We clean offices, halls and shops under contract. We run our own machines and pay for every repair. Night staff are scarce, so we need an autonomous dry floor cleaning robot that picks up litter and fine dust, works along walls, and returns to its dock alone. Fine dust must not blow back into the room.

It works among people, furniture, glass doors and open stairs. Anyone near either end must be able to stop its motors. Our staff empty it daily and change worn cleaning parts themselves, without lifting or tipping it. They also steer it by hand between floors, standing upright. People will lean on it.

The dock exists. It feeds 25 A through two level contacts, each 98 mm wide and 12 mm high. The negative is centred 245 mm above the floor and the positive 294 mm. Its infrared beacon is at 335 mm.

| Need | Target or limit |
|---|---|
| Yearly volume | 300 |
| Works cost | €6,500 at most |
| Size while cleaning | 700 long, 650 wide, 720 mm high at most |
| Mass | 105 kg at most |
| Cleaned width | 500 mm at least |
| Area, straight runs | 1,000 m² an hour at least |
| Work on one charge | 8 hours, standard cleaning |
| Recharge | 2.5 hours at most |
| Litter held | 2 L at least |
| Ramps | 1:12, driven, and held with power cut |
| Carpet | crosses 10 mm pile without working it |
| Hand height when steered | 850 mm at least |
| Hand load when steered | 200 N |
| Load on top | 300 N |
| Noise | 70 dB(A) at most |

---

**What the brief asks in numbers**

I take 93.5 kg as the design mass. A 1:12 ramp then pulls with 93.5 × 9.81 × 0.083 = 76 N. Eight hours from a 25.6 V, 50 Ah pack allow 1,280 / 8 = 160 W for everything. The dimensions below use the floor midway between the drive wheels as origin, with x aft.

**Reaching the wall and fitting the length**

1. *Two side brushes feed a short roller.* A 500 mm roller needs about 46 mm beyond its driven end for bearings and belt. It would fit the 650 mm limit but leave that strip uncleaned at the wall. The brushes tread a 550 mm path and stand outside the shell. Each reaches in to 89 mm from the centreline and so overlaps the 280 mm roller by 51 mm.

2. *The battery stands between the brush motors, and the roller and bin lie behind the axle.* A separate 168 mm battery bay would stretch the 622 mm machine to 790 mm. With the roller in front, the bin would have to leave through the nose and break the safety edge. At the tail it is a plain drawer.

**Keeping two tyres on the floor**

3. *Gearless hub motors carry the drive.* Gearmotors inboard of the wheels would take room from battery and roller, and add gears to maintain. Each hub gives 8 N m, or 8 / 0.07 = 114 N, so the pair has 228 N against the ramp's 76 N. Spring-applied 4 N m brakes hold 2 × 4 / 0.07 = 114 N with power cut.

4. *The wheels are sprung.* Three castors steady the body. At a ramp's foot the castors, 195 mm fore and aft, lift the axle by 195 / 12 / 2 = 8 mm, and rigid wheels would hang. Each arm drops 17 mm and rises 10 mm. A 630 N spring puts about 335 N on its tyre, and about 190 N at full drop. With friction of 0.3, two tyres still grip with 114 N there. Braking pulls the arms up and leaves 114 / (1 + 0.3 × 0.83) = 91 N, still above the ramp's 76 N.

**Sweeping hard floor, leaving carpet alone**

5. *The roller deck rises on parallel links.* A single hinge at the front bulkhead, 109 mm from the roller, would turn 13° for a 25 mm lift. The hood's 128 mm high back would then lean by 128 × sin 13° = 29 mm, against a seal gap of 10 mm. Four 90 mm links move it less than 1 mm fore and aft, so the bin's lip seal can slide on the hood.

6. *A worm motor and crank lift it.* At 15 mm throw, 3.5 N m gives 233 N; deck and lift together weigh about 85 N. The worm holds it up. At the bottom the crank stands 5 mm clear and the deck floats, tilting 3° either way.

7. *A belt drives the roller.* The 2,500 rpm motor turns it at 2,500 × 16 / 30 = 1,333 rpm. A 10 N drag at 50 mm needs 0.5 N m; the drive gives 0.67 N m.

**Litter and dust part ways**

8. *The roller throws litter over a ramp into the drawer, and a blower draws dust through a sieve, bag and HEPA cassette.* Sending everything through the bag would fill its 1.8 L with paper. Flaps and skirts leave 1,650 mm² open round the hood, so an estimated 12 L/s enters at 0.012 / 0.00165 = 7 m/s.

**Seeing, stopping and being handled**

9. *The lidar looks through a 45 mm slot at the waist.* On the roof, the steering handle and people's hands would block it. Four 20 mm posts carry the upper deck. Cameras, ultrasonic sensors for glass and downward-looking sensors for stairs fill in. Glass met at a slant may throw the echo aside, which is to be tested.

10. *Stop circuit.* Two stop buttons, one on the nose and one on top toward the tail, and the lid and drawer switches cut two relays in series. The computer stays on.

11. *The steering stem folds.* Raised, its bar stands about 960 mm high; fixed there it would break the 720 mm limit. A 200 N pull, 373 mm from the hinge, loads the stop pin 16 mm from it with 4.7 kN. Hence a tempered 42CrMo4 pin. Shear is 4,660 / 2 / 50 = 47 MPa. Bending is 2,330 × 4.1 / 50 = 190 MPa if the stem bears near the pin's ends, and 2,330 × 16.6 / 50 = 770 MPa if it bears evenly, against a yield of 900 MPa. The hinge bolt then sees about 740 MPa, too much for class 8.8 with its 640 MPa.

12. *Two aluminium beams sit under the top.* With 300 N on one beam's free end, 48 mm past its pillar, the section at the screw holes sees 300 × 48 / 790 = 18 MPa.

**Making 300 a year within the price**

- Frame, decks, arms, hood and filter box: S235, laser-cut, bent and welded or screwed. The frame's tenons locate it for welding.
- Bin: 1 mm stainless sheet, since litter scrapes off paint.
- Large shells: vacuum-formed ABS, 4 mm, then routed. Injection moulds of this size are too dear for 300 a year. The shapes therefore have draft and simple screw joints.
- Brow, lights, stem head, belt guard and door pull: small injection mouldings, mostly with 1° draft.
- Hose elbow: printed PA12, as no core leaves its bend.
- Pins, stubs, housings and spindles: turned. Pillars, posts and beams: sawn.
- Flaps, pads and gaskets: cut with steel-rule dies.
- Bought: hub motors, gearmotors, blower, battery, drive, computer, sensors, castors, bearings, brushes and filters.

**Cables and hose**

- Plugged looms run from the power board and wheel drive on the shelf above the roller, and from the computer on the upper deck. Plug pairs part at top, stem, front stop and bumper.
- Slack leads follow the deck. A bond lead joins it to the frame, because it hangs on acetal and the dry roller builds static; a strap drains the frame to the floor.
- A 38 mm hose rises from the bin cover to the filter box.

**Order of assembly**

1. Weld the chassis; add castors, drop sensors and brush motors.
2. Build deck and lift on the bench, and bring them in together from below.
3. Fit swing arms, wheels, springs and belt.
4. Fit shelf, electronics and battery.
5. Stack mid deck, waist, upper deck and filter box.
6. Fit upper shell, beams, top and stem; plug in the battery; close the lower shells.
7. Insert roller, hatch with mop, bin, filters and side brushes.

**Service on its wheels**

- Roller: pull the bin, undo two thumb screws and take off the hood's back, slacken two more, slide the end plate out 20 mm and draw the roller aft.
- Side brushes snap off downward.
- Bag and filter: lift the lid and draw them up. The mop's cloth comes out with the hood's back.
- Front flap: its screws face forward under the machine, out of reach. They must instead go in from inside the hood, into nuts on the clamp strip, so that staff reach them once the hood's back and the roller are out.
- Belt: remove the rear shell and a flat cover; the wheel stays on.

**Check against the brief**

The model below doesn't yet contain the larger pack, the brush lift, the scanner, the brakes' hand release, the stronger hinge bolt and the front flap's turned screws that I call for here. All six hold up its release.

| Target | Verdict |
|---|---|
| Cost | Not costed. Formed shells, laser-cut steel and standard bought units serve it; the larger pack, brush lift and scanner add to it. The whole must be priced before release. |
| Size | Met: 622 × 574 × 642 mm, handle folded, within 700 × 650 × 720 mm |
| Mass | Met as drawn: 93.5 kg, which leaves 105 − 93.5 = 11.5 kg for the larger pack, brush lift and scanner |
| Cleaned width | Met: 550 mm against 500 mm |
| Area | Met: 0.55 × 0.6 × 3,600 = 1,188 m²/h against 1,000 |
| 8 hours | Missed as the pack ages: 1,280 / 159 = 8.05 h with a new pack and estimated loads, still to be tested, so there is no margin. Ageing will take it below; flat out it lasts about 4 h. The pack must grow, but stay under 2.5 × 25 = 62.5 Ah, less the taper, to recharge in time. At best it then lasts the 8 h until it has aged to 50 / 62.5 = 80 %; its life, size and room, and the scanner's draw, have to be worked out. |
| Recharge | 50 / 25 = 2 h with this pack, up to 2.5 h with the larger one; the taper at the end is to be tested |
| Litter | Met only as a heap, about 2.5 L; 1.6 L lies level, which misses the 2 L. Real litter must show that it heaps, or the ramp's edge must rise. |
| Ramp | Met as drawn: 228 N drives and, at friction 0.3, at least 91 N holds, against 76 N. At the full 105 kg the ramp would pull with 105 × 9.81 × 0.083 = 85 N, so the hold is to be tested with the added parts aboard. |
| Carpet | Missed by the side brushes, whose bristles stay down. The roller rises by 25 mm and the mop's rear edge by 17 mm. The brush motors must ride on a lift that takes the bristles clear of the 10 mm pile. Freed bristles hang about 6 mm lower, so it needs 10 + 6 = 16 mm, where the safety edge's rail leaves the discs 54 − 41 = 13 mm; that room and the cost have to be worked out. |
| Hand height | Met: about 960 mm against 850 mm |
| 200 N on handle | Not shown: the hinge bolt must be stronger than class 8.8. To be tested: bending of the stop pin, lock pin and hinge bolt, and a sideways pull. Whether 200 × 0.96 = 192 N m tips the machine over its rear castors has to be worked out from its centre of mass. |
| 300 N on top | Beams met, 18 MPa against a yield of 240 MPa; the ABS elsewhere, lid included, to be tested |
| Noise | To be tested |
| Fine dust | Not shown: the exhaust passes an H13 cassette, but leakage past its seal and dust raised by the open side brushes are to be measured |
| Dock | Contacts at 245 and 294 mm, sensor at 335 mm: heights met. The door pull stands 302 − 294 = 8 mm proud of the contacts, so the dock's reach and room there must be measured. |

**Weak spots**

- The safety edge gives only 20 mm and leads the upper nose by 7 mm. It serves at creeping speed; an obstacle that no sensor sees is struck at full speed. A safety-rated scanner near the floor must cut the stop relays early enough to spare anyone in the way, even at that speed. At creeping speed it must watch a shorter field, or the robot would strand itself at the first wall; fields, place and price have to be worked out.
- Down a ramp I estimate 315 mm to stop from top speed, and the outer drop sensors look 330 mm ahead of the front castor. Down ramps, which the computer's IMU feels, the robot therefore keeps to half its top speed, which at least halves the distance, to 315 / 2 = 158 mm. This needs testing.
- The rear drop sensors see little ahead of their castors, so reversing is held to 0.1 m/s. It then stops in about 13 mm, within their lead of at least 36 mm.
- A dead robot must be pushed against its brakes, with about 130 N. Up a 1:12 ramp that makes 130 + 76 = 206 N, more than the handle's 200 N, so the brakes need a hand release.

design.py (build123d, millimetres) builds the pieces and their assembly, and ends with product, the parts list, where each made piece names the folder of its shop programs. Its other words: bodies: what moves as one, the first standing still; joins: how the copies of a body hold; joints: a tree, each at 0 in the pose drawn; stops: copies that meet at the end of a range; loops: pins that close a linkage; couples: gears, screws, belts and cables; followers: pushed along until they touch; rolls: how it runs on the floor; springs: their two ends; order: each copy with the way it comes from, and how far; show: about six seconds of the product at work; along: threaded on before the wire is fixed; bends: pressed aside as the other moves; carries: the load of its use; yearly: how many are made in a year; spec: the ratings, loads, sizes and flows of such a product; drives: what moves each axis; harnesses: wires and cables with their ends, holds and runs, cut to length. Part 1 of 6:

FILE: design.py
"""Autonomous dry floor cleaner: two side brushes, a lifting roller deck, a litter drawer, bag and HEPA filter.

The origin is on the floor between the drive wheels. The robot drives toward -x; its left side is -y.
Frame plates and shells share that origin as their datum, so that a screw and its holes come from one list of places.
"""
import math
from functools import cache

from build123d import *


LENGTH, WIDTH, HEIGHT = 615, 585, 650
SIDES = (-1, 1)  # left, right
UP, DOWN, FORE, AFT, LEFT, RIGHT = (0, 0, 1), (0, 0, -1), (-1, 0, 0), (1, 0, 0), (0, -1, 0), (0, 1, 0)
ON_BASE = (Align.CENTER, Align.CENTER, Align.MIN)
HANGING = (Align.CENTER, Align.CENTER, Align.MAX)
CLEAR = {3: 3.4, 4: 4.5, 5: 5.5, 6: 6.6, 8: 9, 10: 11}  # ISO 273 clearance holes
PITCH = {3: 0.5, 4: 0.7, 5: 0.8, 6: 1, 8: 1.25, 10: 1.5, 12: 1.75}
CLINCH_HOLE = {4: 5.4, 6: 8.7}  # for self-clinching nuts
FAR = 500  # beyond every piece


def place(point, way=UP, across=None):
    """A place at the point, with its z axis along the way."""
    return Location(Plane(point, across or (RIGHT if abs(way[0]) == 1 else AFT), way))


def section_x(x):
    """Sketch plane with (y, z) coordinates; extrusions run toward +x."""
    return Plane.YZ.offset(x)


def section_y(y):
    """Sketch plane with (x, z) coordinates; extrusions run toward -y."""
    return Plane.XZ.offset(-y)


def level(z):
    return Plane.XY.offset(z)


# ---------------------------------------------------------------- sizes: skin
WALL, PANE_T = 4, 2  # formed ABS; panes and strips bonded to it
MOULDED, MOULD_DRAFT = 2.5, 1  # wall and draft of injection mouldings
GAP, TRIM_PLAY = 0.5, 0.1  # round whatever sits in a routed window; between a trimmed edge and the plate that it meets
SEAM_X, HALF, FRONT_X, REAR_X = -52, 246, -282, 292
FLANK_DRAFT, CORNER_R, TAIL_R = 1.5, 150, 340
REAR_SKIRT_Z, FRONT_SKIRT_Z = 55, 78
WAIST_LOW, WAIST_HIGH = 375, 420
SHOULDER_Z, SHOULDER_ANGLE, SHOULDER_R = 368, 35, 12  # the lower shells roll in toward the waist
ARCH_R = 77
BULGE = [(SEAM_X + 30, 241), (-198, 232), (-284, 136), (-299, 0)]  # half plan of the low bulge over the brush motors
BULGE_RADII, BULGE_Z, BULGE_SLOPE, BULGE_EDGE = (25, 70, 400), 234, 3, 12
DOOR_HALF, DOOR_TOP, DOOR_R, DOOR_GAP = 195, 227, 58, 3
PULL_W, PULL_H, PULL_Z = 106, 44, 181
LAMP_L, LAMP_H, LAMP_Z, LAMP_ANGLE, LAMP_R = 148, 32, 315, 52, 12
SONAR_X, SONAR_Z, SONAR_PITCH, SONAR_D, PANEL_L, PANEL_H = 20, 289, 43, 20, 96, 60
NOSE_SONAR_Z, NOSE_SONAR_FROM_CORNER = 155, 58  # two more panels stand upright on the bulge and look ahead
EDGE_W, EDGE_H, EDGE_Z, EDGE_FROM_CORNER = 64, 66, 132, 54  # dark windows in the bulge's corners
CAMERA_W, CAMERA_H, CAMERA_D, CAMERA_Z = 90, 25, 25, 330  # front depth camera
DOCK_W, DOCK_H, DOCK_Z = 62, 54, 335
CONTACT_L, CONTACT_H, CONTACT_ZS = 98, 12, (245, 294)
EYE_W, EYE_H, EYE_Z, EYE_HOLE = 28, 42, 493, 22  # rear camera

# The flank runs from the seam into the corner arc, and that into the tail arc.
DRAFT = math.radians(FLANK_DRAFT)
FLANK_WAY, FLANK_OUT = Vector(math.cos(DRAFT), -math.sin(DRAFT)), Vector(math.sin(DRAFT), math.cos(DRAFT))
TAIL_CENTRE = Vector(REAR_X - TAIL_R, 0)
_start = Vector(SEAM_X, HALF) - FLANK_OUT * CORNER_R - TAIL_CENTRE
FLANK_L = math.sqrt((TAIL_R - CORNER_R) ** 2 - _start.dot(FLANK_OUT) ** 2) - _start.dot(FLANK_WAY)
CORNER_CENTRE = TAIL_CENTRE + _start + FLANK_WAY * FLANK_L

NOSE_X = -313
PULL_X = NOSE_X + LENGTH
ROOF_Z, STEP_Z, RAMP_FOOT, RAMP_TOP, RAMP_R, ROOF_EDGE = 593, 552, -80, -32, 20, 7
# Half plans of the upper shell, nose to tail: at the waist and at the roof.
UPPER_FOOT = [(NOSE_X, 0), (-296, 62), (-258, 122), (-205, 178), (-140, 218), (-50, 240), (50, 244), (135, 240), (195, 220), (240, 180),
              (270, 122), (286, 62), (REAR_X, 0)]
UPPER_ROOF = [(-214, 0), (-206, 58), (-187, 110), (-155, 156), (-110, 192), (-40, 218), (50, 233), (134, 234), (192, 215), (236, 177),
              (265, 120), (281, 61), (287, 0)]
REAR_CAMERA = place((REAR_X - (REAR_X - UPPER_ROOF[-1][0]) * (EYE_Z - WAIST_HIGH) / (ROOF_Z - WAIST_HIGH), 0, EYE_Z),
                    (ROOF_Z - WAIST_HIGH, 0, REAR_X - UPPER_ROOF[-1][0]), RIGHT) * Pos(0, 0, 0.07)
ROOF_OPENING = [(-60, -175), (-10, -194), (198, -194), (198, -118), (238, -108), (272, -45), (272, 45), (238, 108), (198, 118), (175, 194),
                (0, 194), (-60, 175), (-75, 135), (-172, 85), (-172, -85), (-75, -135)]
TOP_INSET = 9
BROW_HALF, BROW_BACK, BROW_WALL, BROW_EDGE = 124, -192, 3, 8
BROW_FOOT, BROW_CROWN = (440, -272, -238), (641, -234, -221)  # z, front at the middle, front at the corners
SCREEN_W, SCREEN_H, SCREEN_T, SCREEN_Z = 226, 76, 8, 595
MODULE_W, MODULE_H = 206, 68  # 7.84 inch bar panel behind the glass
BROW_CAMERA_X, BROW_CAMERA_Z = -242, 606
LID_X, LID_Y, LID_L, LID_W, LID_R = 90, -115, 212, 146, 24
CARD_X, CARD_Y, CARD_L, CARD_W = -113, -124, 46, 96
ISLAND_INSET, ISLAND_NOSE, ISLAND_DRAFT = 36, -168, 5  # dark core of the waist
ISLAND = [(ISLAND_NOSE, 50), (-50, 186), (205, 186), (REAR_X - ISLAND_INSET, 60)]
ISLAND_R = 60


def on_flank(side, x, z, depth=0):
    """A place on the outside of the rear shell's flank; z points out, y up."""
    out = Vector(FLANK_OUT.X, side * FLANK_OUT.Y)
    return place(Vector(x, side * (HALF - (x - SEAM_X) * math.tan(DRAFT)), z) - out * depth, tuple(out), (-out.Y, out.X, 0))


def on_corner(side):
    """The middle of a tail light."""
    out = Vector(1, 0).rotate(Axis.Z, side * LAMP_ANGLE)
    return place(Vector(CORNER_CENTRE.X, side * CORNER_CENTRE.Y, LAMP_Z) + out * CORNER_R, tuple(out), (-out.Y, out.X, 0))


def on_bulge(side, facet, reach, z):
    """A place on one of the bulge's flat facets, so far from the facet's rear or outer corner; z points out."""
    a, b = (Vector(x, side * y, z) for x, y in BULGE[facet:facet + 2])
    along = (b - a).normalized()
    return place(a + along * reach, (side * along.Y, -side * along.X, 0), tuple(along * side))


SEAM_SCREW_X, SEAM_SCREW_ZS = SEAM_X + 11, (200, 260, 320)
FLANK_SPOTS = [(SEAM_SCREW_X, z) for z in SEAM_SCREW_ZS] + [(x, z) for x in (6, 56) for z in (172, 228)]
SHELL_SCREWS = [on_flank(s, x, z) for s in SIDES for x, z in FLANK_SPOTS]
PANELS = [on_flank(s, SONAR_X, SONAR_Z) for s in SIDES]
LAMPS = [on_corner(s) for s in SIDES]
EDGE_WINDOWS = [on_bulge(s, 1, EDGE_FROM_CORNER, EDGE_Z) for s in SIDES]
NOSE_PANELS = [on_bulge(s, 2, NOSE_SONAR_FROM_CORNER, NOSE_SONAR_Z) * Rot(0, 0, 90) for s in SIDES]
LAMP_BOARD_L, LAMP_BOARD_W, LAMP_BOARD_DEPTH, LAMP_HOLES, BOARD_T = 120, 22, 27, 108, 1.6
LENS_BACK = WALL + 2.2
LAMP_SCREWS = [p * place((s * LAMP_HOLES / 2, 0, -LAMP_BOARD_DEPTH - BOARD_T), DOWN) for p in LAMPS for s in SIDES]
SCREEN = place((BROW_BACK, 0, STEP_Z), AFT) * Rot(-MOULD_DRAFT, 0, 0) * Pos(0, SCREEN_Z - STEP_Z, 0)
BROW_DUCT = (-208, 22, 56)  # x, length, width of the cable way under the brow
# The second stop button stands free on the right of the sloping nose, inside the bumper's outline
FRONT_STOP, FRONT_STOP_TURN, FRONT_STOP_RISE, FRONT_STOP_HOLLOW = (-200, 149.1, 500), 41.5, 17.8, 0.4
STOP_BUTTONS = [place((128, 165, ROOF_Z + WALL)),
                Pos(FRONT_STOP) * Rot(0, 0, -FRONT_STOP_TURN) * Rot(0, FRONT_STOP_RISE, 0) * place((0, 0, 0), FORE, LEFT)]
STOP_NUTS = [STOP_BUTTONS[0], STOP_BUTTONS[1] * Pos(0, 0, -FRONT_STOP_HOLLOW)]  # on the curved wall the nut bears with its rim
PANEL_HOLE = 22.3  # IEC 60947-5-1
KEY_SWITCH = place((50, 165, ROOF_Z + WALL))

# steering stem
HINGE_X, STEM_Z, STEM_W, STEM_H, STEM_WALL, STEM_SWING = 238, 612, 50, 20, 2, 110
BAR_X, BAR_D, BAR_WALL, BAR_L, GRIP_D, GRIP_L = -135, 22, 2.5, 460, 32, 120  # 22 mm bar, as scooter grips take
HEAD_FRONT, HEAD_REAR, HEAD_W, HEAD_H = -166, -48, 96, 38
STEM_FRONT, STEM_REAR, KNUCKLE_PLUG = BAR_X + 5, HINGE_X - 22, 36
DASH_X, DASH_L, DASH_W, DASH_T = -102, 34, 56, 6
STATUS_D, STATUS_SPOT = 8, (10, 20)  # blue light in the dash's right rear corner
TONGUE_W, TONGUE_H = STEM_W - 2 * STEM_WALL - 0.4, STEM_H - 2 * STEM_WALL - 0.4
HINGE_PIN, FRICTION_T, STEM_CABLE_X, STEM_CABLE_HOLE, STEM_REST_X = 8, 1.6, HINGE_X - 14, 16, 0
KNUCKLE_SCREWS = [place((STEM_REAR - KNUCKLE_PLUG / 2, s * 13, STEM_Z - STEM_H / 2), DOWN) for s in SIDES]
HANDLEBAR = place((BAR_X, 0, STEM_Z), RIGHT)
HEAD_BOSSES = [(x, s * y) for x, y in ((BAR_X - 18, 24), (-95, 33)) for s in SIDES]
HEAD_SCREWS = [place((*p, STEM_Z - MOULDED), DOWN) for p in HEAD_BOSSES]

# decks and pillars
DECK_Z, DECK_T, UPPER_DECK_Z, UPPER_DECK_T = 368, 3, 422, 6  # the upper deck takes the stem's 110 N m
DECK_TOP, UPPER_DECK_TOP = DECK_Z + DECK_T, UPPER_DECK_Z + UPPER_DECK_T
POST_D, POST_SPOTS = 20, [(x, s * 205) for x in (-80, 135) for s in SIDES]
PILLAR_D, FRONT_PILLARS, REAR_PILLARS = 16, [(-148, s * 140) for s in SIDES], [(211, s * 133) for s in SIDES]
TOP_SCREWS = [place((*p, STEP_Z + WALL)) for p in FRONT_PILLARS] + [place((*p, ROOF_Z + WALL)) for p in REAR_PILLARS]
BEAM_XS, BEAM_W, BEAM_H, BEAM_WALL, BEAM_FROM, BEAM_TO = (5, 162), 30, 20, 2, -38, 178  # under the top, beside the lid: they take a sitter
BEAM_Z, BEAM_HOLE_YS, BEAM_ACCESS = ROOF_Z - BEAM_H, (10, 168), 11
BEAM_PILLARS = [(x, y) for x in BEAM_XS for y in BEAM_HOLE_YS]
BEAM_SCREWS = [place((*p, BEAM_Z + BEAM_WALL)) for p in BEAM_PILLARS]
PILLARS = FRONT_PILLARS + REAR_PILLARS + BEAM_PILLARS
CHEEK_Y, CHEEK_T, CHEEK_R, CHEEK_FOOT, CHEEK_BASE = STEM_W / 2 + FRICTION_T, 5, 18, 26, 80
CHEEK_REAR, CHEEK_TOP = HINGE_X + 28, STEM_Z + 29
STEM_STOP_REACH, STEM_STOP_D = 16, 8  # the raised stem stands between a fixed pin behind it and a lock pin in front
LOCK_L, LOCK_PLAY, LOCK_TRAVEL = 72, 0.05, 75
STEM_STOP, STEM_LOCK = (place(Vector(HINGE_X, y, STEM_Z) + Vector(-STEM_STOP_REACH, 0, off).rotate(Axis.Y, STEM_SWING), RIGHT)
                        for y, off in ((0, (STEM_H + STEM_STOP_D) / 2), (CHEEK_Y + CHEEK_T, -(STEM_H + STEM_STOP_D) / 2 - LOCK_PLAY)))
CHEEK_SCREWS = [place((CHEEK_REAR - CHEEK_BASE / 2 + k * 29, s * (CHEEK_Y + 16), UPPER_DECK_TOP + CHEEK_T)) for s in SIDES
                for k in (-1, 0, 1)]
LIDAR_X, LIDAR_D, LIDAR_H, LIDAR_CABLE_HOLE = -222, 76, 42, 22


# ---------------------------------------------------------------- sizes: catalogue units
# swivel castor
CASTOR_D = 50  # wheel diameter
CASTOR_W = 20  # tread width
CASTOR_H = 70  # total height, floor to plate top
CASTOR_PL = 54  # plate length
CASTOR_PW = 54  # plate width
CASTOR_PT = 2  # plate thickness
CASTOR_HX = 40  # bolt holes apart, along the plate's length
CASTOR_HY = 40  # bolt holes apart, along its width
CASTOR_HOLE = 6.2  # bolt hole
CASTOR_OFF = 20  # axle behind the swivel axis
CASTOR_HUB = 25  # hub length, between the fork's legs
CASTOR_AXLE = 6  # axle bolt
CASTOR_T = 2  # fork sheet thickness
CASTOR_RACE = 40  # diameter of the swivel bearing
CASTOR_RH = 8  # height of the swivel bearing

# worm gear motor of the lift
LIFTER_BOX_L = 58  # gearbox length
LIFTER_BOX_W = 40  # gearbox width
LIFTER_BOX_H = 33  # gearbox height
LIFTER_END = 18  # from the shaft to the gearbox's far end
LIFTER_MOTOR = 31.5  # motor diameter
LIFTER_MOTOR_L = 52  # motor length
LIFTER_SHAFT = 8  # output shaft's diameter
LIFTER_OUT = 15  # shaft beyond the mounting face
LIFTER_FLAT = 7  # shaft across its flat
LIFTER_FLAT_L = 12  # length of the flat
LIFTER_BOSS = 13  # diameter of the bush round the shaft
LIFTER_BOSS_H = 1  # height of that bush
LIFTER_HX = 48  # fixing holes, along the gearbox
LIFTER_HY = 30  # fixing holes, across
LIFTER_SCREW = 4  # fixing thread, metric coarse
LIFTER_DEEP = 6  # depth of the thread

# gear motor of a side brush
SWEEPER_D = 36  # gearbox diameter
SWEEPER_MOTOR = 35.8  # motor diameter
SWEEPER_GEAR = 39.5  # gearbox length
SWEEPER_CAN = 57  # motor length behind it
SWEEPER_SHAFT = 8  # shaft diameter
SWEEPER_FLAT = 7  # shaft thickness at the flat
SWEEPER_CUT = 15  # length of the flat
SWEEPER_E = 20  # shaft length from the front face
SWEEPER_BOSS = 22  # centring boss diameter
SWEEPER_BH = 2.5  # centring boss height
SWEEPER_PCD = 28  # bolt circle
SWEEPER_N = 4  # tapped holes
SWEEPER_MS = 3  # thread of the holes
SWEEPER_DEEP = 7  # depth of the holes

# stop button
STOP_D = 22  # threaded body in the hole
STOP_COLLAR = 29.5  # collar diameter
STOP_COLLAR_H = 11  # collar height
STOP_HEAD = 30  # mushroom head diameter
STOP_HEAD_H = 19  # head height
STOP_RISE = 39  # head's top above the panel
STOP_TRAVEL = 5  # travel to the latch
STOP_MAX_PANEL = 5  # thickest panel
STOP_NUT = 29  # fixing ring diameter
STOP_NUT_H = 6  # fixing ring height
STOP_DEEP = 47  # depth behind the panel's front, without solder tabs
STOP_BLOCK_W = 10  # width of one contact block
STOP_BLOCK_L = 38  # length of the contact blocks
STOP_BLOCKS = 2  # contact blocks side by side
STOP_SCREW = 5.5  # head of a terminal screw, turned from behind

# key switch
KEY_BEZEL = 30  # bezel diameter
KEY_RIM = 9  # bezel height above the panel
KEY_FACE = 19  # diameter of the turning part in the bezel
KEY_TALL = 42  # highest point above the panel
KEY_DRAWN = 45
KEY_TURN = 90  # between off and on
KEY_BLOCKS = 1  # contact blocks, side by side
KEY_DEPTH = 45  # depth behind the panel's front, without wires

# roller belt
BELT_PITCH = 5  # tooth pitch
BELT_W = 10  # belt width
BELT_TEETH = 66  # teeth in the whole loop
BELT_BACK = 0.5  # back of the belt, outside the pitch line
BELT_PLD = 0.5  # land between the teeth, inside the pitch line
BELT_TOOTH = [[0.888, 1.2], [1.325, 0]]  # half a tooth's outline: along the belt from its middle, depth below the land
BELT_N1 = 16  # teeth of pulley 1
BELT_N2 = 30  # teeth of pulley 2
BELT_C = 106.92  # distance between the pulleys' axes

# cable tie mount
TIE_H = 5

# ---------------------------------------------------------------- sizes: welded chassis
FLOOR_Z, FLOOR_T, FLOOR_REAR, FLOOR_NOTCH_X, FLOOR_INSET = 70, 8, -37, -92, 1.5
FLOOR_TOP = FLOOR_Z + FLOOR_T
FRAME_Y, FRAME_T, FRAME_BEND_R, FRAME_LIP = 178, 6, 8, 221
FRAME_OUT = FRAME_Y + FRAME_T
FRAME_OUTLINE = [(-162, FLOOR_TOP), (FLOOR_REAR, FLOOR_TOP), (FLOOR_REAR, 102), (28, 102), (28, 218), (116, 218), (116, FLOOR_TOP),
                 (206, FLOOR_TOP), (206, 270), (153, 330), (153, FAR), (-98, FAR), (-98, 345), (-150, 310), (-150, 135), (-162, 120)]
TENON_W, TENON_L, TENON_PLAY, WALL_TENON_Z = 20, 5, 0.2, 205  # front bulkhead, castor pads and spring lugs are tenoned to the frames
BULKHEAD_T, FRONT_WALL_X, REAR_WALL_X, BULKHEAD_TOP = 6, -43, 136, 270
BAY_HALF = 153  # the rear bulkhead is an arch: with the bin out, the roller leaves through it between the castors
FRONT_WALL_BACK, REAR_WALL_BACK = FRONT_WALL_X + BULKHEAD_T, REAR_WALL_X + BULKHEAD_T
SHELF_Z, SHELF_T, SHELF_HALF = 275, 4, FRAME_Y - 2
SHELF_TOP = SHELF_Z + SHELF_T
SHELF_SCREWS = [place((x, s * 130, SHELF_Z - 15), way) for x, way in ((FRONT_WALL_X - SHELF_T, FORE), (REAR_WALL_BACK + SHELF_T, AFT))
                for s in SIDES]
FLANK_LOW, FLANK_HIGH, FLANK_FRONT, FLANK_REAR, FLANK_T, PAD_T = 156, 340, SEAM_X + 3, 72, 4, 3
FLANK_DEPTH = WALL + PAD_T
BUMPER_LINE = [(-100, 215), (-206, 210), (-281, 126), (-295, 0)]  # half plan of the rail's face
# The edge leads the shell's nose by 7 and gives 20, which serves at creeping speed only. Lidar, cameras and, for glass, the sonars in the
# nose see an obstacle from 1500; the robot then slows, and covers the last 400 at 100 mm a second.
BUMPER_H, BUMPER_T, BUMPER_WALL, BUMPER_RAIL_T, BUMPER_R = 16, 25, 2, 3, 40
BUMPER_Z = FLOOR_Z - BUMPER_H / 2
_along = (Vector(*BUMPER_LINE[3]) - Vector(*BUMPER_LINE[2])).normalized()
BUMPER_LEAD = place(Vector(*BUMPER_LINE[2], BUMPER_Z) + _along * 90, (-_along.Y, _along.X, 0), UP)

# ---------------------------------------------------------------- sizes: wheels
WHEEL_R, TYRE_Y, TYRE_W, RIM_R = 70, 198, 42, 58
HUB_SHAFT, HUB_FLATS, HUB_STUB = 16, 14, 18  # M16 x 1.5 with two flats
ARM_Y, ARM_T, ARM_PIVOT, ARM_STOP_REACH, ARM_STOP_D, ARM_STOP_SLOT = 186, 6, (-146, 100), 70, 8, 8.6  # sprung swing arm
ARM_OUT = ARM_Y + ARM_T
ARM_DROOP, ARM_BUMP = 7, 4  # degrees: the wheel drops 17 and rises 10; the foot of a 1:12 ramp takes 8
PIVOT_D, PIVOT_THREAD, BOSS_D, BOSS_L, BOSS_BORE = 16, 12, 28, 27.8, 18
# Each spring presses with 630 N, which puts 335 N on its tyre; a newton of braking takes 0.68 N off again.
SPRING_X, SPRING_Y, SPRING_D, SPRING_WIRE, SPRING_L, SPRING_FREE, SPRING_COILS = -76, 214, 26, 4.5, 80, 98, 12
SEAT_T, SEAT_D, SEAT_SPIGOT, SEAT_STUB = 2, 28, 16, 7
CAP_T, CAP_SOCKET, PRELOAD_D, PRELOAD_L = 6, 8, 8, 45  # the spring goes in slack; a screw, run home, then presses its cap down
ARM_TAB_Z, ARM_TAB_HALF, ARM_BACK_Z, SPRING_LUG_T = 136, 16, 120, 8
SEAT_Z = ARM_TAB_Z + ARM_T
SPRING_TOP = SEAT_Z + SEAT_T + SPRING_L
SPRING_LUG_TOP = SPRING_TOP + CAP_T - CAP_SOCKET + PRELOAD_L
ARM_OUTLINE = [(22, 44), (22, 92), (SPRING_X + ARM_TAB_HALF, ARM_BACK_Z), (SPRING_X + ARM_TAB_HALF, FAR), (SPRING_X - ARM_TAB_HALF, FAR),
               (SPRING_X - ARM_TAB_HALF, ARM_BACK_Z), (-166, ARM_BACK_Z), (-166, 77), (-88, 87), (-10, 46)]
HUBS = [place((0, s * ARM_OUT, WHEEL_R), (0, s, 0)) for s in SIDES]
PIVOTS = [place((ARM_PIVOT[0], s * FRAME_OUT, ARM_PIVOT[1]), (0, s, 0)) for s in SIDES]
ARM_STOPS = [Pos(ARM_STOP_REACH, 0, 0) * p for p in PIVOTS]
SPRING_SEATS, SPRING_CAPS, PRELOAD_SCREWS = ([place((SPRING_X, s * SPRING_Y, z), way) for s in SIDES]
                                             for z, way in ((SEAT_Z, UP), (SPRING_TOP, DOWN), (SPRING_LUG_TOP, UP)))
SPRING_LUGS = [place(p.position, UP, (s, 0, 0)) for s, p in zip(SIDES, PRELOAD_SCREWS)]
CASTOR_SPOTS = [*((175, s * 184) for s in SIDES), (-215, 0)]
CASTORS = [place((x, y, FLOOR_Z), UP, FORE) for x, y in CASTOR_SPOTS]
CASTOR_PADS = [place((x, y, FLOOR_Z + FLOOR_T / 2), (0, 0, s)) for s, (x, y) in zip(SIDES, CASTOR_SPOTS)]
CASTOR_SCREWS = [place((x + i * CASTOR_HX / 2, y + k * CASTOR_HY / 2, FLOOR_Z - CASTOR_PT), DOWN) for x, y in CASTOR_SPOTS for i in SIDES
                 for k in SIDES]

# ---------------------------------------------------------------- sizes: side brushes
PATH_W, BRUSH_X, BRUSH_D, BRUSH_TREAD_D, TUFTS = 550, -188, 210, 186, 48  # the bristles bear on the floor at BRUSH_TREAD_D
BRUSH_Y = (PATH_W - BRUSH_TREAD_D) / 2
BRUSH_LOW, BRUSH_TOP, BRUSH_DISC_D = 26, 42, 84
SPINDLE_D, SPINDLE_TOP, SPINDLE_HEX, SPINDLE_HEX_L, SPINDLE_BORE_L, SPINDLE_SCREW_Z = 20, 69, 10, 10, 13, 63
CATCH_D, CATCH_Z, CATCH_W = 8.6, 36, 3  # groove in the hexagon: the brush snaps on, and comes off 11 down with 18 N
SWEEPERS = [place((BRUSH_X, s * BRUSH_Y, FLOOR_TOP), DOWN, FORE) for s in SIDES]
SWEEPER_SCREWS = [p * Rot(0, 0, 45 + 90 * k) * Pos(SWEEPER_PCD / 2, 0, FLOOR_T) for p in SWEEPERS for k in range(4)]
BRUSHES = [place((BRUSH_X, s * BRUSH_Y, 0), UP, FORE) for s in SIDES]

# ---------------------------------------------------------------- sizes: roller deck
ROLLER_X, ROLLER_R, ROLLER_L, CORE_D = 72, 50, 280, 60  # as long as passes between the castors
PILE_ROWS, PILE_W, PILE_TWIST, PILE_BACK = 6, 16, 60, 2  # litter rides in the channels between the rows
HOOD_T, HOOD_HALF, HOOD_FRONT, HOOD_REAR, HOOD_LOW, HOOD_TOP, HOOD_BACK_TOP = 2, 152, 16, 128, 28, 110, 156
HOOD_BEVEL, HOOD_FLANGE = 25, 24
HATCH_SCREWS = [place((HOOD_REAR, s * 132, HOOD_TOP + 13), AFT) for s in SIDES]
END_T = 4
END_OUT = HOOD_HALF + END_T
THROAT_HALF, THROAT_LOW, THROAT_HIGH, LIFT = 100, 82, 106, 25
PORT = (-THROAT_HALF - 4, THROAT_HALF + 4, THROAT_LOW - 4, THROAT_HIGH + LIFT + 5)  # takes the throat at both heights
# V-lip profiles: width of the foot, height, thickness, lean in degrees. Free they are 12 and 4 high, and each ring presses with
# under 10 N; they are drawn laid over, a little into their lands.
DECK_GAP, SEAL_GAP, LIP_BITE = 10, 3, 0.25
TALL_LIP, SMALL_LIP = (10, DECK_GAP + LIP_BITE, 1.2, 38), (6, SEAL_GAP + LIP_BITE, 0.6, 50)
SHAFT_D, SHAFT_TIP_Y, SHOULDER_Y, SHAFT_IDLE_Y, SHAFT_DRIVE_Y, SHAFT_FLAT = 15, 131, 141, 160, 184, 1  # a stub at each end of the roller
BEARING_BORE, BEARING_D, BEARING_W = 12, 28, 8  # 6001, two on each stub; C3, as both rings are pressed
SEAT_BORE, JOURNAL_D, SHAFT_END_D = BEARING_D - 0.02, BEARING_BORE + 0.01, BEARING_BORE - 0.02  # N7, m5, f6
ROLLER_SHIFT = ROLLER_L / 2 - SHAFT_TIP_Y + 1  # to the left, until the roller is off the drive stub; the idler plate slides twice as far
IDLER_LUG_T, IDLER_LUG_X, IDLER_ARM_Z, IDLER_ARM_H, IDLER_SCREW_YS = 8, 112, 150, 24, (-114, -84)
IDLER_ARM_LOW, IDLER_ARM_TOP = IDLER_ARM_Z - IDLER_ARM_H / 2, IDLER_ARM_Z + IDLER_ARM_H / 2
IDLER_SCREWS = [place((IDLER_LUG_X + END_T, y, IDLER_ARM_Z), AFT) for y in IDLER_SCREW_YS]
HOUSING_D, HOUSING_PILOT, HOUSING_T, HOUSING_LIP, HOUSING_PCD = 54, 34, 4, 22, 45
BELT_Y, PULLEY_FACE, PULLEY_FLANGE = 177, 12, 1.5
MOTOR_D, MOTOR_L, MOTOR_PILOT, MOTOR_PCD, MOTOR_SHAFT, MOTOR_SHAFT_L = 57, 76, 25, 38, 8, 30
MOTOR_Z = ROLLER_R + BELT_C
ROLLER_AXIS, MOTOR_AXIS = place((ROLLER_X, 0, ROLLER_R), RIGHT), place((ROLLER_X, HOOD_HALF, MOTOR_Z), RIGHT)
HOUSINGS = [place((ROLLER_X, s * END_OUT, ROLLER_R), (0, s, 0)) for s in SIDES]
HOUSING_HOLES = [Rot(0, 0, 45 + 90 * k) * Pos(HOUSING_PCD / 2, 0, HOUSING_T) for k in range(4)]
HOUSING_SCREWS = [p * h for p in HOUSINGS for h in HOUSING_HOLES]
MOTOR_HOLES = [Rot(0, 0, 60 + 90 * k) * Pos(MOTOR_PCD / 2, 0, 0) for k in range(4)]  # a key passes the belt
MOTOR_SCREWS = [MOTOR_AXIS * h * Pos(0, 0, END_T) for h in MOTOR_HOLES]
GUARD_WALL, GUARD_OUT, GUARD_EAR, GUARD_BOSS, BELT_COVER_T = 2, 186, 3, 9, 1
GUARD_SCREWS = [place((ROLLER_X + s * 36, END_OUT + GUARD_EAR, 90), RIGHT) for s in SIDES]
BELT_COVER_SCREWS = [place((x, GUARD_OUT + BELT_COVER_T, z), RIGHT) for x, z in ((106, ROLLER_R), (101, 135))]  # both aft of the tyre
SKIRT_T, STRIP_T, STRIP_H, SKIRT_SCREW_Z, SKIRT_YS, FLAP_Z = 2, 2, 12, 36, (-108, -54, 0, 54, 108), 1
FRINGE_T, FRINGE_PITCH, FRINGE_SLIT = 0.5, 10, 1  # the front flap is a fringe that litter pushes in under the hood
# With the side skirts 1650 mm2 stay open round the hood, and 12 to 15 L/s cross the floor at 7 to 9 m/s.
SIDE_SCREW_Z, SIDE_STRIP_L, SIDE_STRIP_T = 26, 100, 3
SIDE_SKIRTS = [place((ROLLER_X, s * HOOD_HALF, SIDE_SCREW_Z), (0, -s, 0), (s, 0, 0)) for s in SIDES]
SIDE_HOLES = [Pos(x, 0, 0) for x in (-40, 0, 40)]
SIDE_SCREWS = [p * h * Pos(0, 0, SKIRT_T + SIDE_STRIP_T) for p in SIDE_SKIRTS for h in SIDE_HOLES]
WEIGHT_L, WEIGHT_W, WEIGHT_H = 58, 40, 55  # against motor and belt: it brings the deck's centre of mass under the tilt pin
WEIGHT = Pos(ROLLER_X - 1, 1 + WEIGHT_W / 2 - HOOD_HALF, HOOD_TOP)
WEIGHT_HOLES = [place((s * 17, 0, 0), DOWN) for s in SIDES]
WEIGHT_SCREWS = [WEIGHT * h * Pos(0, 0, HOOD_T) for h in WEIGHT_HOLES]
MOP_T, MOP_FRONT, MOP_REAR, CLOTH_T, HOOK_T, HOOK_W = 2, 190, 255, 8, 1.5, 50
MOP_BRACKET_T, MOP_EAR_Y, MOP_PIVOT_X, MOP_STOP_REACH, MOP_PIN_D, MOP_PIN_L, MOP_PIN_HOLE = 3, 124, 146, 20, 5, 8, 5.3
MOP_HALF, MOP_DROOP, MOP_RISE = MOP_EAR_Y + MOP_BRACKET_T + GAP, 4, 25  # degrees
MOP_PIVOTS, MOP_STOPS = ([place((MOP_PIVOT_X + reach, s * MOP_EAR_Y, SKIRT_SCREW_Z), (0, s, 0)) for s in SIDES]
                         for reach in (0, MOP_STOP_REACH))
FLAP_SCREWS = [place((HOOD_FRONT - FRINGE_T - STRIP_T, y, SKIRT_SCREW_Z), FORE) for y in SKIRT_YS]
MOP_SCREWS = [place((HOOD_REAR + SKIRT_T + MOP_BRACKET_T, y, SKIRT_SCREW_Z), AFT) for y in SKIRT_YS]
HOOD_NUTS = [place((x, y, SKIRT_SCREW_Z), way) for x, way in ((HOOD_FRONT + HOOD_T, AFT), (HOOD_REAR - HOOD_T, FORE)) for y in SKIRT_YS]
HATCH_NUTS = [p * place((0, 0, -2 * HOOD_T), DOWN) for p in HATCH_SCREWS]

# ---------------------------------------------------------------- sizes: deck lift
PIN_D, PIN_PLAY, CLIP_GROOVE, CLIP_D, CLIP_T, PIN_END = 8, 0.05, 6, 12, 0.7, 3  # DIN 6799 6
LUG_T, LUG_HALF, LUG_EAR, BLOCK_L, BLOCK_W, BLOCK_H, TILT_GAP = 3, 52, 28, 96, 50, 20, 2.5
TILT_Z = HOOD_TOP + LUG_T + TILT_GAP + BLOCK_H / 2
LUG_OUT = BLOCK_W / 2 + 0.3 + LUG_T
TILT = 3  # degrees, until the block's end meets the lug
CARRIER_Z, CARRIER_T, CARRIER_HALF = TILT_Z + BLOCK_H / 2, 4, 58
LINK_L, LINK_W, LINK_T, LOW_PIN_Z, PIN_SPACING = 90, 18, 5, 157, 66
LINK_ANGLE = math.degrees(math.asin(LIFT / 2 / LINK_L))
LIFT_SWING = math.floor(20 * LINK_ANGLE) / 10
FIXED_PIN_X = ROLLER_X - LINK_L * math.cos(math.radians(LINK_ANGLE))
MOVING_PINS = [(ROLLER_X, LOW_PIN_Z + k * PIN_SPACING) for k in (0, 1)]
FIXED_PINS = [(FIXED_PIN_X, z + LIFT / 2) for _, z in MOVING_PINS]
LINK_Y = CARRIER_HALF + 1.2
CROSS_GRIP, TILT_GRIP, STOP_GRIP = LINK_Y + LINK_T + 0.3, LUG_OUT + 0.2, CHEEK_Y + CHEEK_T + 0.2  # half the length between a pin's clips
LINKS = [place((x, s * LINK_Y, z), (0, s, 0), (ROLLER_X - x, 0, -LIFT / 2)) for x, z in FIXED_PINS for s in SIDES]
LEVEL_X, LEVEL_W, LEVEL_T, LEVEL_PAD_D, LEVEL_PAD_T = 35, 12, 10, 10, 3  # fully lifted, a pad meets each lower link and levels the deck
LEVEL_Z = round(LOW_PIN_Z - LINK_W / 2 / math.cos(math.radians(LINK_ANGLE))
                - (ROLLER_X - LEVEL_X + LEVEL_PAD_D / 2 - 1) * math.tan(math.radians(LINK_ANGLE)) - LEVEL_PAD_T, 1)
LEVEL_POSTS = [Pos(LEVEL_X, s * (LINK_Y + LINK_T / 2), 0) for s in SIDES]
CRANK_THROW, CRANK_D, CRANK_T, CRANK_X, CRANK_PIN_L = 15, 44, 11, 54, 16
CRANK_Z = MOVING_PINS[1][1] + LIFT - PIN_D - CRANK_THROW
YOKE_X, YOKE_T, YOKE_HALF, SUPPORT_LOW, SUPPORT_HIGH = 48, 3, 45, 152, 269
LIFTER = place((YOKE_X, 0, CRANK_Z), AFT, DOWN)
CRANK_DRAWN = math.degrees(math.acos(LIFT / CRANK_THROW - 1))  # its pin just meets the upper cross pin; further down, the deck floats
CRANK = place((CRANK_X, 0, CRANK_Z), AFT, DOWN) * Rot(0, 0, CRANK_DRAWN)
LIFTER_HOLES = [Pos(LIFTER_END - LIFTER_BOX_L / 2 + i * LIFTER_HX / 2, k * LIFTER_HY / 2) for i in SIDES for k in SIDES]
LIFTER_SCREWS = [LIFTER * h * Pos(0, 0, YOKE_T) for h in LIFTER_HOLES]
SUPPORT_SCREWS = [place((FRONT_WALL_X, s * 24, z), FORE) for s in SIDES for z in (185, 235)]
BLOCK_SCREWS = [place((ROLLER_X, s * 34, CARRIER_Z + CARRIER_T)) for s in SIDES]
BALANCE_Y, BALANCE_D, BALANCE_WIRE, BALANCE_FREE, BALANCE_COILS = 31, 10, 1.2, 73, 45  # two springs leave about 25 N on the floor
BALANCE_WAY = Vector(FIXED_PIN_X - ROLLER_X, 0, FIXED_PINS[1][1] - LOW_PIN_Z)
HOOK_GROOVE_W, HOOK_REACH = 2, (CLIP_GROOVE + BALANCE_WIRE) / 2  # the eyes lie in grooves of the cross pins
BALANCE_L = BALANCE_WAY.length + 2 * HOOK_REACH
BALANCERS = [place(Vector(ROLLER_X, s * BALANCE_Y, LOW_PIN_Z) - BALANCE_WAY.normalized() * HOOK_REACH, tuple(BALANCE_WAY),
                   tuple(BALANCE_WAY.cross(Vector(RIGHT)))) for s in SIDES]
BARREL_D, BARREL_L = 12, 62  # M12 x 1 sensors
END_SWITCHES = [place((CRANK_X + CRANK_T + CRANK_PIN_L + 8, 0, CRANK_Z + s * CRANK_THROW), AFT) for s in SIDES]
# Three drop sensors look ahead: two through the corner windows, outside the tyres' track and 330 ahead of the front castor, and one along
# that castor's own track, 390 ahead. From top speed on dusty tile (friction 0.3) the robot stops in 205, and down a 1:12 ramp in 315,
# 0.1 s of delay included. The rear ones lead their castors by 36 to 76, and it backs at 100 mm a second.
DROP_FACE, MIDDLE_DROP_X, DROP_DIP, DROP_SPLAY, DROP_TAB, DROP_BRACKET_T = (-242, 171, 150), -289, 27, 16, 26, 3
DROP_BRACKETS = [*(Pos(DROP_FACE[0], s * DROP_FACE[1], DROP_FACE[2]) * Rot(0, 0, -s * DROP_SPLAY) for s in SIDES),
                 Pos(MIDDLE_DROP_X, 0, DROP_FACE[2])]
DROP_AIM = Rot(0, 90 - DROP_DIP, 0)
DROP_SENSORS = [*(p * DROP_AIM for p in DROP_BRACKETS[:2]), *(place((231, s * 164, FLOOR_Z - 12)) for s in SIDES),
                DROP_BRACKETS[2] * DROP_AIM]

# ---------------------------------------------------------------- sizes: bin and air path
BIN_FRONT, BIN_REAR, BIN_HALF, BIN_LOW, BIN_TOP, BIN_T, BIN_LIP, BIN_LAND = HOOD_REAR + DECK_GAP, 260, 118, 38, 188, 1, 10, 19
BIN_TRAVEL = 170
# A level sill bridges the seal's gap, and a short ramp throws the litter against the back wall, from where it heaps toward the ramp:
# 1.6 L lie below the ramp's edge, and 2.5 L in a heap that rises from it at 45 degrees.
SILL_X, CHUTE_KNEE, CHUTE_TOP, CHUTE_TURN = HOOD_REAR + 2, 143, 97, 35
SIEVE_Z, SIEVE_EDGE, SIEVE_SLOT, SIEVE_SLOT_L = 171, -10, 3, 32  # under the hose's mouth, with over four times its area open
COVER_Z, COVER_T, COVER_HALF, COVER_EDGE_HALF, COVER_EDGE_TOP = BIN_TOP + SEAL_GAP, 4, 145, 130, 218
RAIL_L, RAIL_W, RAIL_H, RAIL_REBATE, RAIL_DROP, RAIL_X, RAIL_HOLE_Y = 110, 25, 40, 12, SEAL_GAP + BIN_T + 0.1, 198, 18.5
RAIL_MOUTH, RAIL_RAMP, RAIL_FLARE = 22, 10, 8  # each end takes in a bin that is offered so far low, and so far aside
RAILS = [place((RAIL_X, s * (BIN_HALF + 2), COVER_Z), UP, (s, 0, 0)) for s in SIDES]
RAIL_HOLES = [place((k * 18, RAIL_HOLE_Y, -RAIL_H), DOWN) for k in SIDES]
RAIL_SCREWS = [p * h for p in RAILS for h in RAIL_HOLES]
PULL_SCREW_ZS, MAGNET_D, MAGNET_T = (84, 128), 12, 3
PULL_SCREWS = [place((BIN_REAR - BIN_T, s * 46, z), FORE) for s in SIDES for z in PULL_SCREW_ZS]
MAGNET_Y, MAGNET_Z = 64, 207
DOOR_MAGNETS = [*(place((BIN_REAR, s * MAGNET_Y, MAGNET_Z), AFT) for s in SIDES),
                place((BIN_REAR, 0, MAGNET_Z + 4), AFT)]  # the middle one works the drawer's switch
REED_L, REED_W, REED_H, REED_ASIDE = 23, 14, 6, 10  # the magnet faces the end of its switch: at the middle a reed is blind
HOSE_SPOT, HOSE_BORE, HOSE_D, HOSE_LOW, HOSE_HIGH, STUB_L, STUB_WALL = (206, -80), 38, 44, 200, 510, 36, 1.5
BOX_L, BOX_HALF, BOX_T = 170, 65, 2
BOX_FRONT, BOX_REAR, BOX_TOP = LID_X - BOX_L / 2, LID_X + BOX_L / 2, ROOF_Z - SEAL_GAP - BOX_T
HEPA_X = BOX_FRONT + BOX_T + SEAL_GAP
LID_MAGNETS = [place((LID_X + i * (BOX_L / 2 + 10), LID_Y + y, ROOF_Z), DOWN)
               for i, y in ((-1, -40), (-1, 40), (1, -40), (1, 40), (-1, 6))]  # the last one works the lid's switch
SPACER_T = 10  # holds the drawer's switch off the steel cover, up at its magnet
SWITCH_SPACER = place((BIN_REAR - 2 * COVER_T - 1 - REED_W / 2, REED_ASIDE, COVER_Z + COVER_T), UP, RIGHT)
GUARD_SWITCHES = [SWITCH_SPACER * Pos(0, 0, SPACER_T),
                  place((BOX_FRONT, LID_MAGNETS[-1].position.Y + REED_ASIDE, BOX_TOP - 1 - REED_W / 2), FORE)]
SUCTION_SENSOR, SUCTION_H, SUCTION_PORT = place((BOX_FRONT, LID_Y - 16, 571), FORE), 12, 5  # reads the clean side of the filter
INLET = place((BOX_REAR, HOSE_SPOT[1], 540), AFT)
ELBOW_R, ELBOW_FLANGE, ELBOW_SPIGOT = 24, 4, 14
ELBOW_SCREWS = [INLET * Pos(i * 23, k * 23, ELBOW_FLANGE) for i in SIDES for k in SIDES]
BOX_SCREWS = [place((x, LID_Y + s * 45, UPPER_DECK_TOP + BOX_T)) for x in (60, 155) for s in SIDES]
HEPA_W, HEPA_H, HEPA_T, HEPA_FRAME, HEPA_LOW = 123, 158, 30, 10, UPPER_DECK_TOP + BOX_T
GUIDE_W, GUIDE_T, GUIDE_L, GUIDE_LEAD = 10, 6, 140, 30
BAG_FRONT = 62
BLOWER_D, BLOWER_H, BLOWER_EYE, BLOWER_GASKET, BLOWER_EAR, BLOWER_PCD, OUTLET_OFFSET, OUTLET_L = 100, 44, 36, 3, 3, 118, 29, 63
BLOWER = place((BOX_FRONT - BLOWER_GASKET, LID_Y, 508), FORE, UP)
GRILLE_SLOT, GRILLE_PITCH, GRILLE_LENGTHS = 4, 6, (18, 30, 35, 35, 30, 18)  # keeps fingers out of the eye
BLOWER_HOLES = [Rot(0, 0, a) * Pos(BLOWER_PCD / 2, 0, BLOWER_EAR) for a in (50, -50, -140)]
BLOWER_SCREWS = [BLOWER * h for h in BLOWER_HOLES]
OUTLET = (BLOWER * Pos(-OUTLET_L, OUTLET_OFFSET, BLOWER_H / 2)).position

# ---------------------------------------------------------------- sizes: electrics
BATTERY_X, BATTERY_L, BATTERY_W, BATTERY_H, MAT_T = -138, 168, 260, 208, 2
BATTERY_TOP = FLOOR_TOP + MAT_T + BATTERY_H
BATTERY, BATTERY_SOCKET = Pos(BATTERY_X, 0, FLOOR_TOP + MAT_T), ("SB50", place((-45, 70, BATTERY_H), UP, RIGHT))
GAUGE_SOCKET = ("JST XH 3", place((55, 5, BATTERY_H), UP, RIGHT))
STRAP_X, STRAP_W, STRAP_T, STRAP_FOOT = -130, 50, 4, 30
STRAP_PAD_T, STRAP_GAP, BATTERY_STOP_T = 6, 4.8, 10
BATTERY_STOPS = [place((BATTERY_X + s * (BATTERY_L / 2 + 1), 0, z), (s, 0, 0), (0, s, 0)) for s, z in ((-1, FLOOR_TOP), (1, 140))]
STRAP_SCREWS = [place((STRAP_X + k * 14, s * (BATTERY_W / 2 + 19), FLOOR_TOP + STRAP_T)) for s in SIDES for k in SIDES]
BOARD_X, BOARD_Y, BOARD_L, BOARD_W, STANDOFF_L = 50, 83, 170, 112, 8
BOARD_HOLES = [(x, s * (BOARD_W / 2 - 5)) for x in (5 - BOARD_L / 2, 0, BOARD_L / 2 - 5) for s in SIDES]
MAIN_FUSE = (-52, 44)  # its holder has a peg
STANDOFFS = [place((BOARD_X + x, BOARD_Y + y, SHELF_TOP)) for x, y in BOARD_HOLES]
DRIVE_L, DRIVE_W, DRIVE_H, FLANGE_T = 150, 96, 32, 3
DRIVE = place((50, -86, SHELF_TOP))
DRIVE_HOLES = [Pos(i * (DRIVE_L / 2 - 6), k * (DRIVE_W / 2 - 12), FLANGE_T) for i in SIDES for k in SIDES]
DRIVE_SCREWS = [DRIVE * h for h in DRIVE_HOLES]
COMPUTER_L, COMPUTER_W, COMPUTER_H = 156, 116, 50
COMPUTER = place((-100, 66, UPPER_DECK_TOP))
COMPUTER_HOLES = [Pos(i * (COMPUTER_L / 2 - 6), k * (COMPUTER_W / 2 - 12), FLANGE_T) for i in SIDES for k in SIDES]
COMPUTER_SCREWS = [COMPUTER * h for h in COMPUTER_HOLES]
SPEAKER, SPEAKER_D, SPEAKER_H = place((-262, 0, UPPER_DECK_TOP), UP, RIGHT), 44, 20  # sounds down into the waist
SPEAKER_HOLES = [Pos(k * 29, 0, FLANGE_T) for k in SIDES]
SPEAKER_SCREWS = [SPEAKER * h for h in SPEAKER_HOLES]
LIDAR = place((LIDAR_X, 0, DECK_TOP))
LIDAR_HOLES = [place((i * 20, k * 20, 0), DOWN) for i in SIDES for k in SIDES]
LIDAR_SCREWS = [LIDAR * h * Pos(0, 0, DECK_T) for h in LIDAR_HOLES]
HANGER_T, CAMERA_BACK, DOCK_PLATE_X, DOCK_PLATE_T, DOCK_PLATE_HALF = 3, FRONT_X + 2 + CAMERA_D, 274, 8, 54
CAMERAS = [place((CAMERA_BACK, 0, CAMERA_Z), FORE), place((BROW_CAMERA_X + CAMERA_D, 0, BROW_CAMERA_Z), FORE)]
CAMERA_HOLES = [place((s * 22.5, 0, 0), DOWN) for s in SIDES]
CAMERA_SCREWS = [CAMERAS[0] * h * Pos(0, 0, HANGER_T) for h in CAMERA_HOLES]
DOCK_PLATE_SCREWS = [place((DOCK_PLATE_X - HANGER_T, s * 42, z), FORE) for s in SIDES for z in (322, 346)]
DOCK_SENSOR = place((DOCK_PLATE_X + DOCK_PLATE_T, 0, DOCK_Z), AFT)
DOCK_SENSOR_HOLES = [place((s * 21, 0, 0), DOWN) for s in SIDES]
DOCK_SENSOR_SCREWS = [DOCK_SENSOR * h * Pos(0, 0, DOCK_PLATE_T + HANGER_T) for h in DOCK_SENSOR_HOLES]
CONTACTS = [place((DOCK_PLATE_X + DOCK_PLATE_T, 0, z), AFT) for z in CONTACT_ZS]
CONTACT_HOLES = [place((s * 32, 0, 0), DOWN) for s in SIDES]
SLEEVE_D, SLEEVE_HEAD_D, SLEEVE_HEAD, WAVE_T = 10, 14, 2, 0.5  # lug, brass sleeve and contact are clamped metal to metal
SLEEVE_L = DOCK_PLATE_T + 1.2  # acetal sheet runs up to 0.9 over size; a wave spring under the head takes up the rest
SLEEVES = [p * h for p in CONTACTS for h in CONTACT_HOLES]
CONTACT_WASHERS = [p * Pos(0, 0, SLEEVE_L + SLEEVE_HEAD) for p in SLEEVES]
CONTACT_SCREWS = [p * Pos(0, 0, WAVE_T) for p in CONTACT_WASHERS]
DECK_WINDOW, DECK_WINDOW_R = (-5, 125, 30, 155), 20  # both decks: a hand reaches the power board, and the exhaust goes down
DATA_HOLE, DATA_HOLE_D = (-105, -50), 40
BUSHING_HOLE = 30  # a hub motor's plug, 24.2 over its corners, passes the bushing's 27.4
BUSHINGS = [place((x, y, SHELF_TOP)) for x, y in ((-15, -154), (21, -154), (108, 154))]
BUMPER_HOLE = (-262, 40)

# The dry roller charges the deck, which hangs on acetal: a lead bonds it to the frame, and a strap drains the frame to the floor.
DRAG_W, DRAG_T, DRAG_R, DRAG_TAIL, DRAG_Y, DRAG_Z = 16, 2, 16, 27, -125, 88
BOND_SCREWS = [place((IDLER_LUG_X - IDLER_LUG_T, sum(IDLER_SCREW_YS) / 2, 126), FORE), place((FRONT_WALL_BACK, -80, 178), AFT)]
DRAG_SCREW = place((FRONT_WALL_BACK + DRAG_T, DRAG_Y, DRAG_Z), AFT)
SONAR_BACK, EDGE_BACK, EDGE_SENSOR_H = 16, 14, 24
EDGE_SENSORS = [p * Pos(0, -12, 0) for p in EDGE_WINDOWS]
SOCKET_SIZES = {"XT60": (15.9, 8.6, 8), "Mini-Fit 2x5": (22.6, 10, 9), "Micro-Fit 2x2": (7.3, 7.3, 6), "JST XH 3": (10.2, 6.1, 5),
                "JST PH 3": (8.2, 4.9, 4.5), "SB50": (35.9, 16.4, 15),
                "JST PH 2": (6.2, 4.9, 4.5), "USB-A": (12.5, 5.1, 12), "USB-C": (8.4, 2.6, 6.5)}
SOCKET_PINS = {"XT60": 7.2, "SB50": 14}  # apart
DRIVE_SOCKETS = [(kind, Pos(x, y, DRIVE_H))
                 for kind, x, y in (("Mini-Fit 2x5", -49, -22), ("Mini-Fit 2x5", -20, -22), ("XT60", -52, 30), ("JST XH 3", -30, 30))]
COMPUTER_SOCKETS = [(kind, place((s * (COMPUTER_L / 2 - 12), y, 22), (s, 0, 0)))
                    for kind, s, y in (("Micro-Fit 2x2", 1, -4), ("JST PH 2", -1, -34))]
USB_PORTS = [("USB-A", place((x, -COMPUTER_W / 2, z), LEFT)) for x, z in ((-12, 26), (10, 26), (-54, 26), (-34, 26), (40, 14))]
SONAR_SOCKET, DOCK_SOCKET = (("JST PH 3", place((0, 0, -back), DOWN)) for back in (SONAR_BACK, 0))
EDGE_SOCKET = ("JST PH 3", place((0, -EDGE_SENSOR_H / 2, 4 - EDGE_BACK), LEFT))
CAMERA_SOCKET = ("USB-C", place((CAMERA_W / 2, 0, 5), AFT))


# ---------------------------------------------------------------- sketches and features used throughout
def rounded(points, radii):
    """A polygon with a radius at each corner (one number serves for all, 0 leaves a corner sharp)."""
    radii = radii if isinstance(radii, (list, tuple)) else [radii] * len(points)
    clockwise = sum(a[0] * b[1] - b[0] * a[1] for a, b in zip(points, [*points[1:], points[0]])) < 0
    face = Face(Wire.make_polygon([Vector(*p) for p in (points[::-1] if clockwise else points)]))
    for point, radius in zip(points, radii):
        if radius:
            face = face.fillet_2d(radius, [face.vertices().sort_by_distance(Vector(*point))[0]])
    return face


def beside(points, distance, closed=False):
    """The polyline that runs at a distance to the left of the points."""
    spots = [Vector(*p) for p in points]
    ways = [(b - a).normalized() for a, b in zip(spots, spots[1:] + spots[:closed])]
    lefts = [Vector(-w.Y, w.X) for w in ways]
    pairs = zip(lefts[-1:] + lefts, lefts) if closed else zip(lefts[:1] + lefts, lefts + lefts[-1:])
    return [tuple(p + (a + b) * (distance / (1 + a.dot(b))))[:2] for p, (a, b) in zip(spots, pairs)]


def folded(points, t, r=None):
    """Section of a bent sheet: one face follows the points, the metal lies to their left; r is the inner radius."""
    r = r or t
    turns_left = [(b[0] - a[0]) * (c[1] - b[1]) > (b[1] - a[1]) * (c[0] - b[0]) for a, b, c in zip(points, points[1:], points[2:])]
    near, far = [r + t * left for left in turns_left], [r + t * (not left) for left in turns_left]
    return rounded([*points, *beside(points, t)[::-1]], [0, *near, 0, 0, *far[::-1], 0])


def both_halves(half):
    """A whole outline from the points on one side of its first axis."""
    return [*half, *((u, -v) for u, v in half[::-1] if v)]


def window(u0, u1, v0, v1, r=0):
    return rounded([(u0, v0), (u1, v0), (u1, v1), (u0, v1)], r)


def pane(w, h, r=0, at=(0, 0)):
    return window(at[0] - w / 2, at[0] + w / 2, at[1] - h / 2, at[1] + h / 2, r)


def disc(d, at=(0, 0)):
    return Face(Wire.make_circle(d / 2, Plane((*at, 0))))


def stop_slot(pivot, reach, first, last, width, pin):
    """Curved slot in which a pin goes from one angle to the other."""
    play = math.degrees((width - pin) / 2 / reach)
    spots = [Vector(*pivot) + Vector(reach, 0).rotate(Axis.Z, a) for a in (first + play, (first + last) / 2, last - play)]
    with BuildSketch(mode=Mode.PRIVATE) as slot:
        SlotArc(Edge.make_three_point_arc(*spots), width)
    return slot.sketch


def pad(plane, faces, depth, mode=Mode.ADD, both=False, draft=0):
    """Sketches the faces on the plane and extrudes them."""
    with BuildSketch(plane) as sketch:
        add(faces)
    extrude(sketch.sketch, depth, dir=plane.z_dir, both=both, taper=draft, mode=mode)


def pocket(plane, faces, depth, both=False, draft=0):
    pad(plane, faces, depth, Mode.SUBTRACT, both, draft)


def trim(plane, faces):
    """Keeps what lies within the faces, seen square to the plane."""
    pad(plane, faces, 2 * FAR, Mode.INTERSECT, True)


def holes(places, d, reach=20):
    """A hole along each place's z axis, reaching so far to either side of it."""
    with Locations(*places):
        Cylinder(d / 2, 2 * reach, mode=Mode.SUBTRACT)


def tapped(places, d, depth):
    """Blind tapped holes down from each place, with the tap drill three pitches deeper."""
    with Locations(*places):
        Cylinder(d / 2, depth, align=HANGING, mode=Mode.SUBTRACT)
        Cylinder((d - PITCH[d]) / 2, depth + 3 * PITCH[d], align=HANGING, mode=Mode.SUBTRACT)


def turned(profile, radii=0, mode=Mode.ADD):
    """Revolves (radius, z) points about z."""
    with BuildSketch(Plane.XZ) as sketch:
        add(rounded(profile, radii))
    revolve(sketch.sketch, Axis.Z, mode=mode)


# ---------------------------------------------------------------- skin: outer bodies
def rear_plan(inset, reach=0):
    """Plan of the rear shell, from `reach` ahead of the seam."""
    flip = lambda p: Vector(p.X, -p.Y)
    toward = (CORNER_CENTRE - TAIL_CENTRE).normalized()
    a = Vector(SEAM_X - reach, HALF + reach * math.tan(DRAFT) - inset / math.cos(DRAFT))
    b, m, c = (CORNER_CENTRE + way * (CORNER_R - inset) for way in (FLANK_OUT, (FLANK_OUT + toward).normalized(), toward))
    arc = Edge.make_three_point_arc
    return Face(Wire([Edge.make_line(flip(a), flip(b)), arc(flip(b), flip(m), flip(c)), arc(flip(c), (REAR_X - inset, 0), c), arc(c, m, b),
                      Edge.make_line(b, a), Edge.make_line(a, flip(a))]))


FRONT_R = (HALF ** 2 + (SEAM_X - FRONT_X) ** 2) / (2 * (SEAM_X - FRONT_X))
BODY_LOW, BODY_HIGH = 30, 400  # the lower bodies run past the shells' trimmed edges


def wall_profile(radius, inset):
    """Half section of the lower body about an upright axis: the wall and its rolled shoulder."""
    knee = SHOULDER_Z - inset * math.tan(math.radians(SHOULDER_ANGLE / 2))
    r = radius - inset
    return [(0, BODY_LOW), (r, BODY_LOW), (r, knee), (r - (BODY_HIGH - knee) * math.tan(math.radians(SHOULDER_ANGLE)), BODY_HIGH),
            (0, BODY_HIGH)]


@cache
def rear_body(inset=0):
    knee = wall_profile(0, inset)[2][1]
    with BuildPart() as body:
        pad(level(BODY_LOW), rear_plan(inset, 60), knee - BODY_LOW)
        extrude(body.faces().sort_by(Axis.Z)[-1], BODY_HIGH - knee, taper=SHOULDER_ANGLE)
        fillet([e for e in body.edges() if abs(e.center().Z - knee) < 0.01 and e.center().X > SEAM_X], SHOULDER_R - inset)
    return body.part
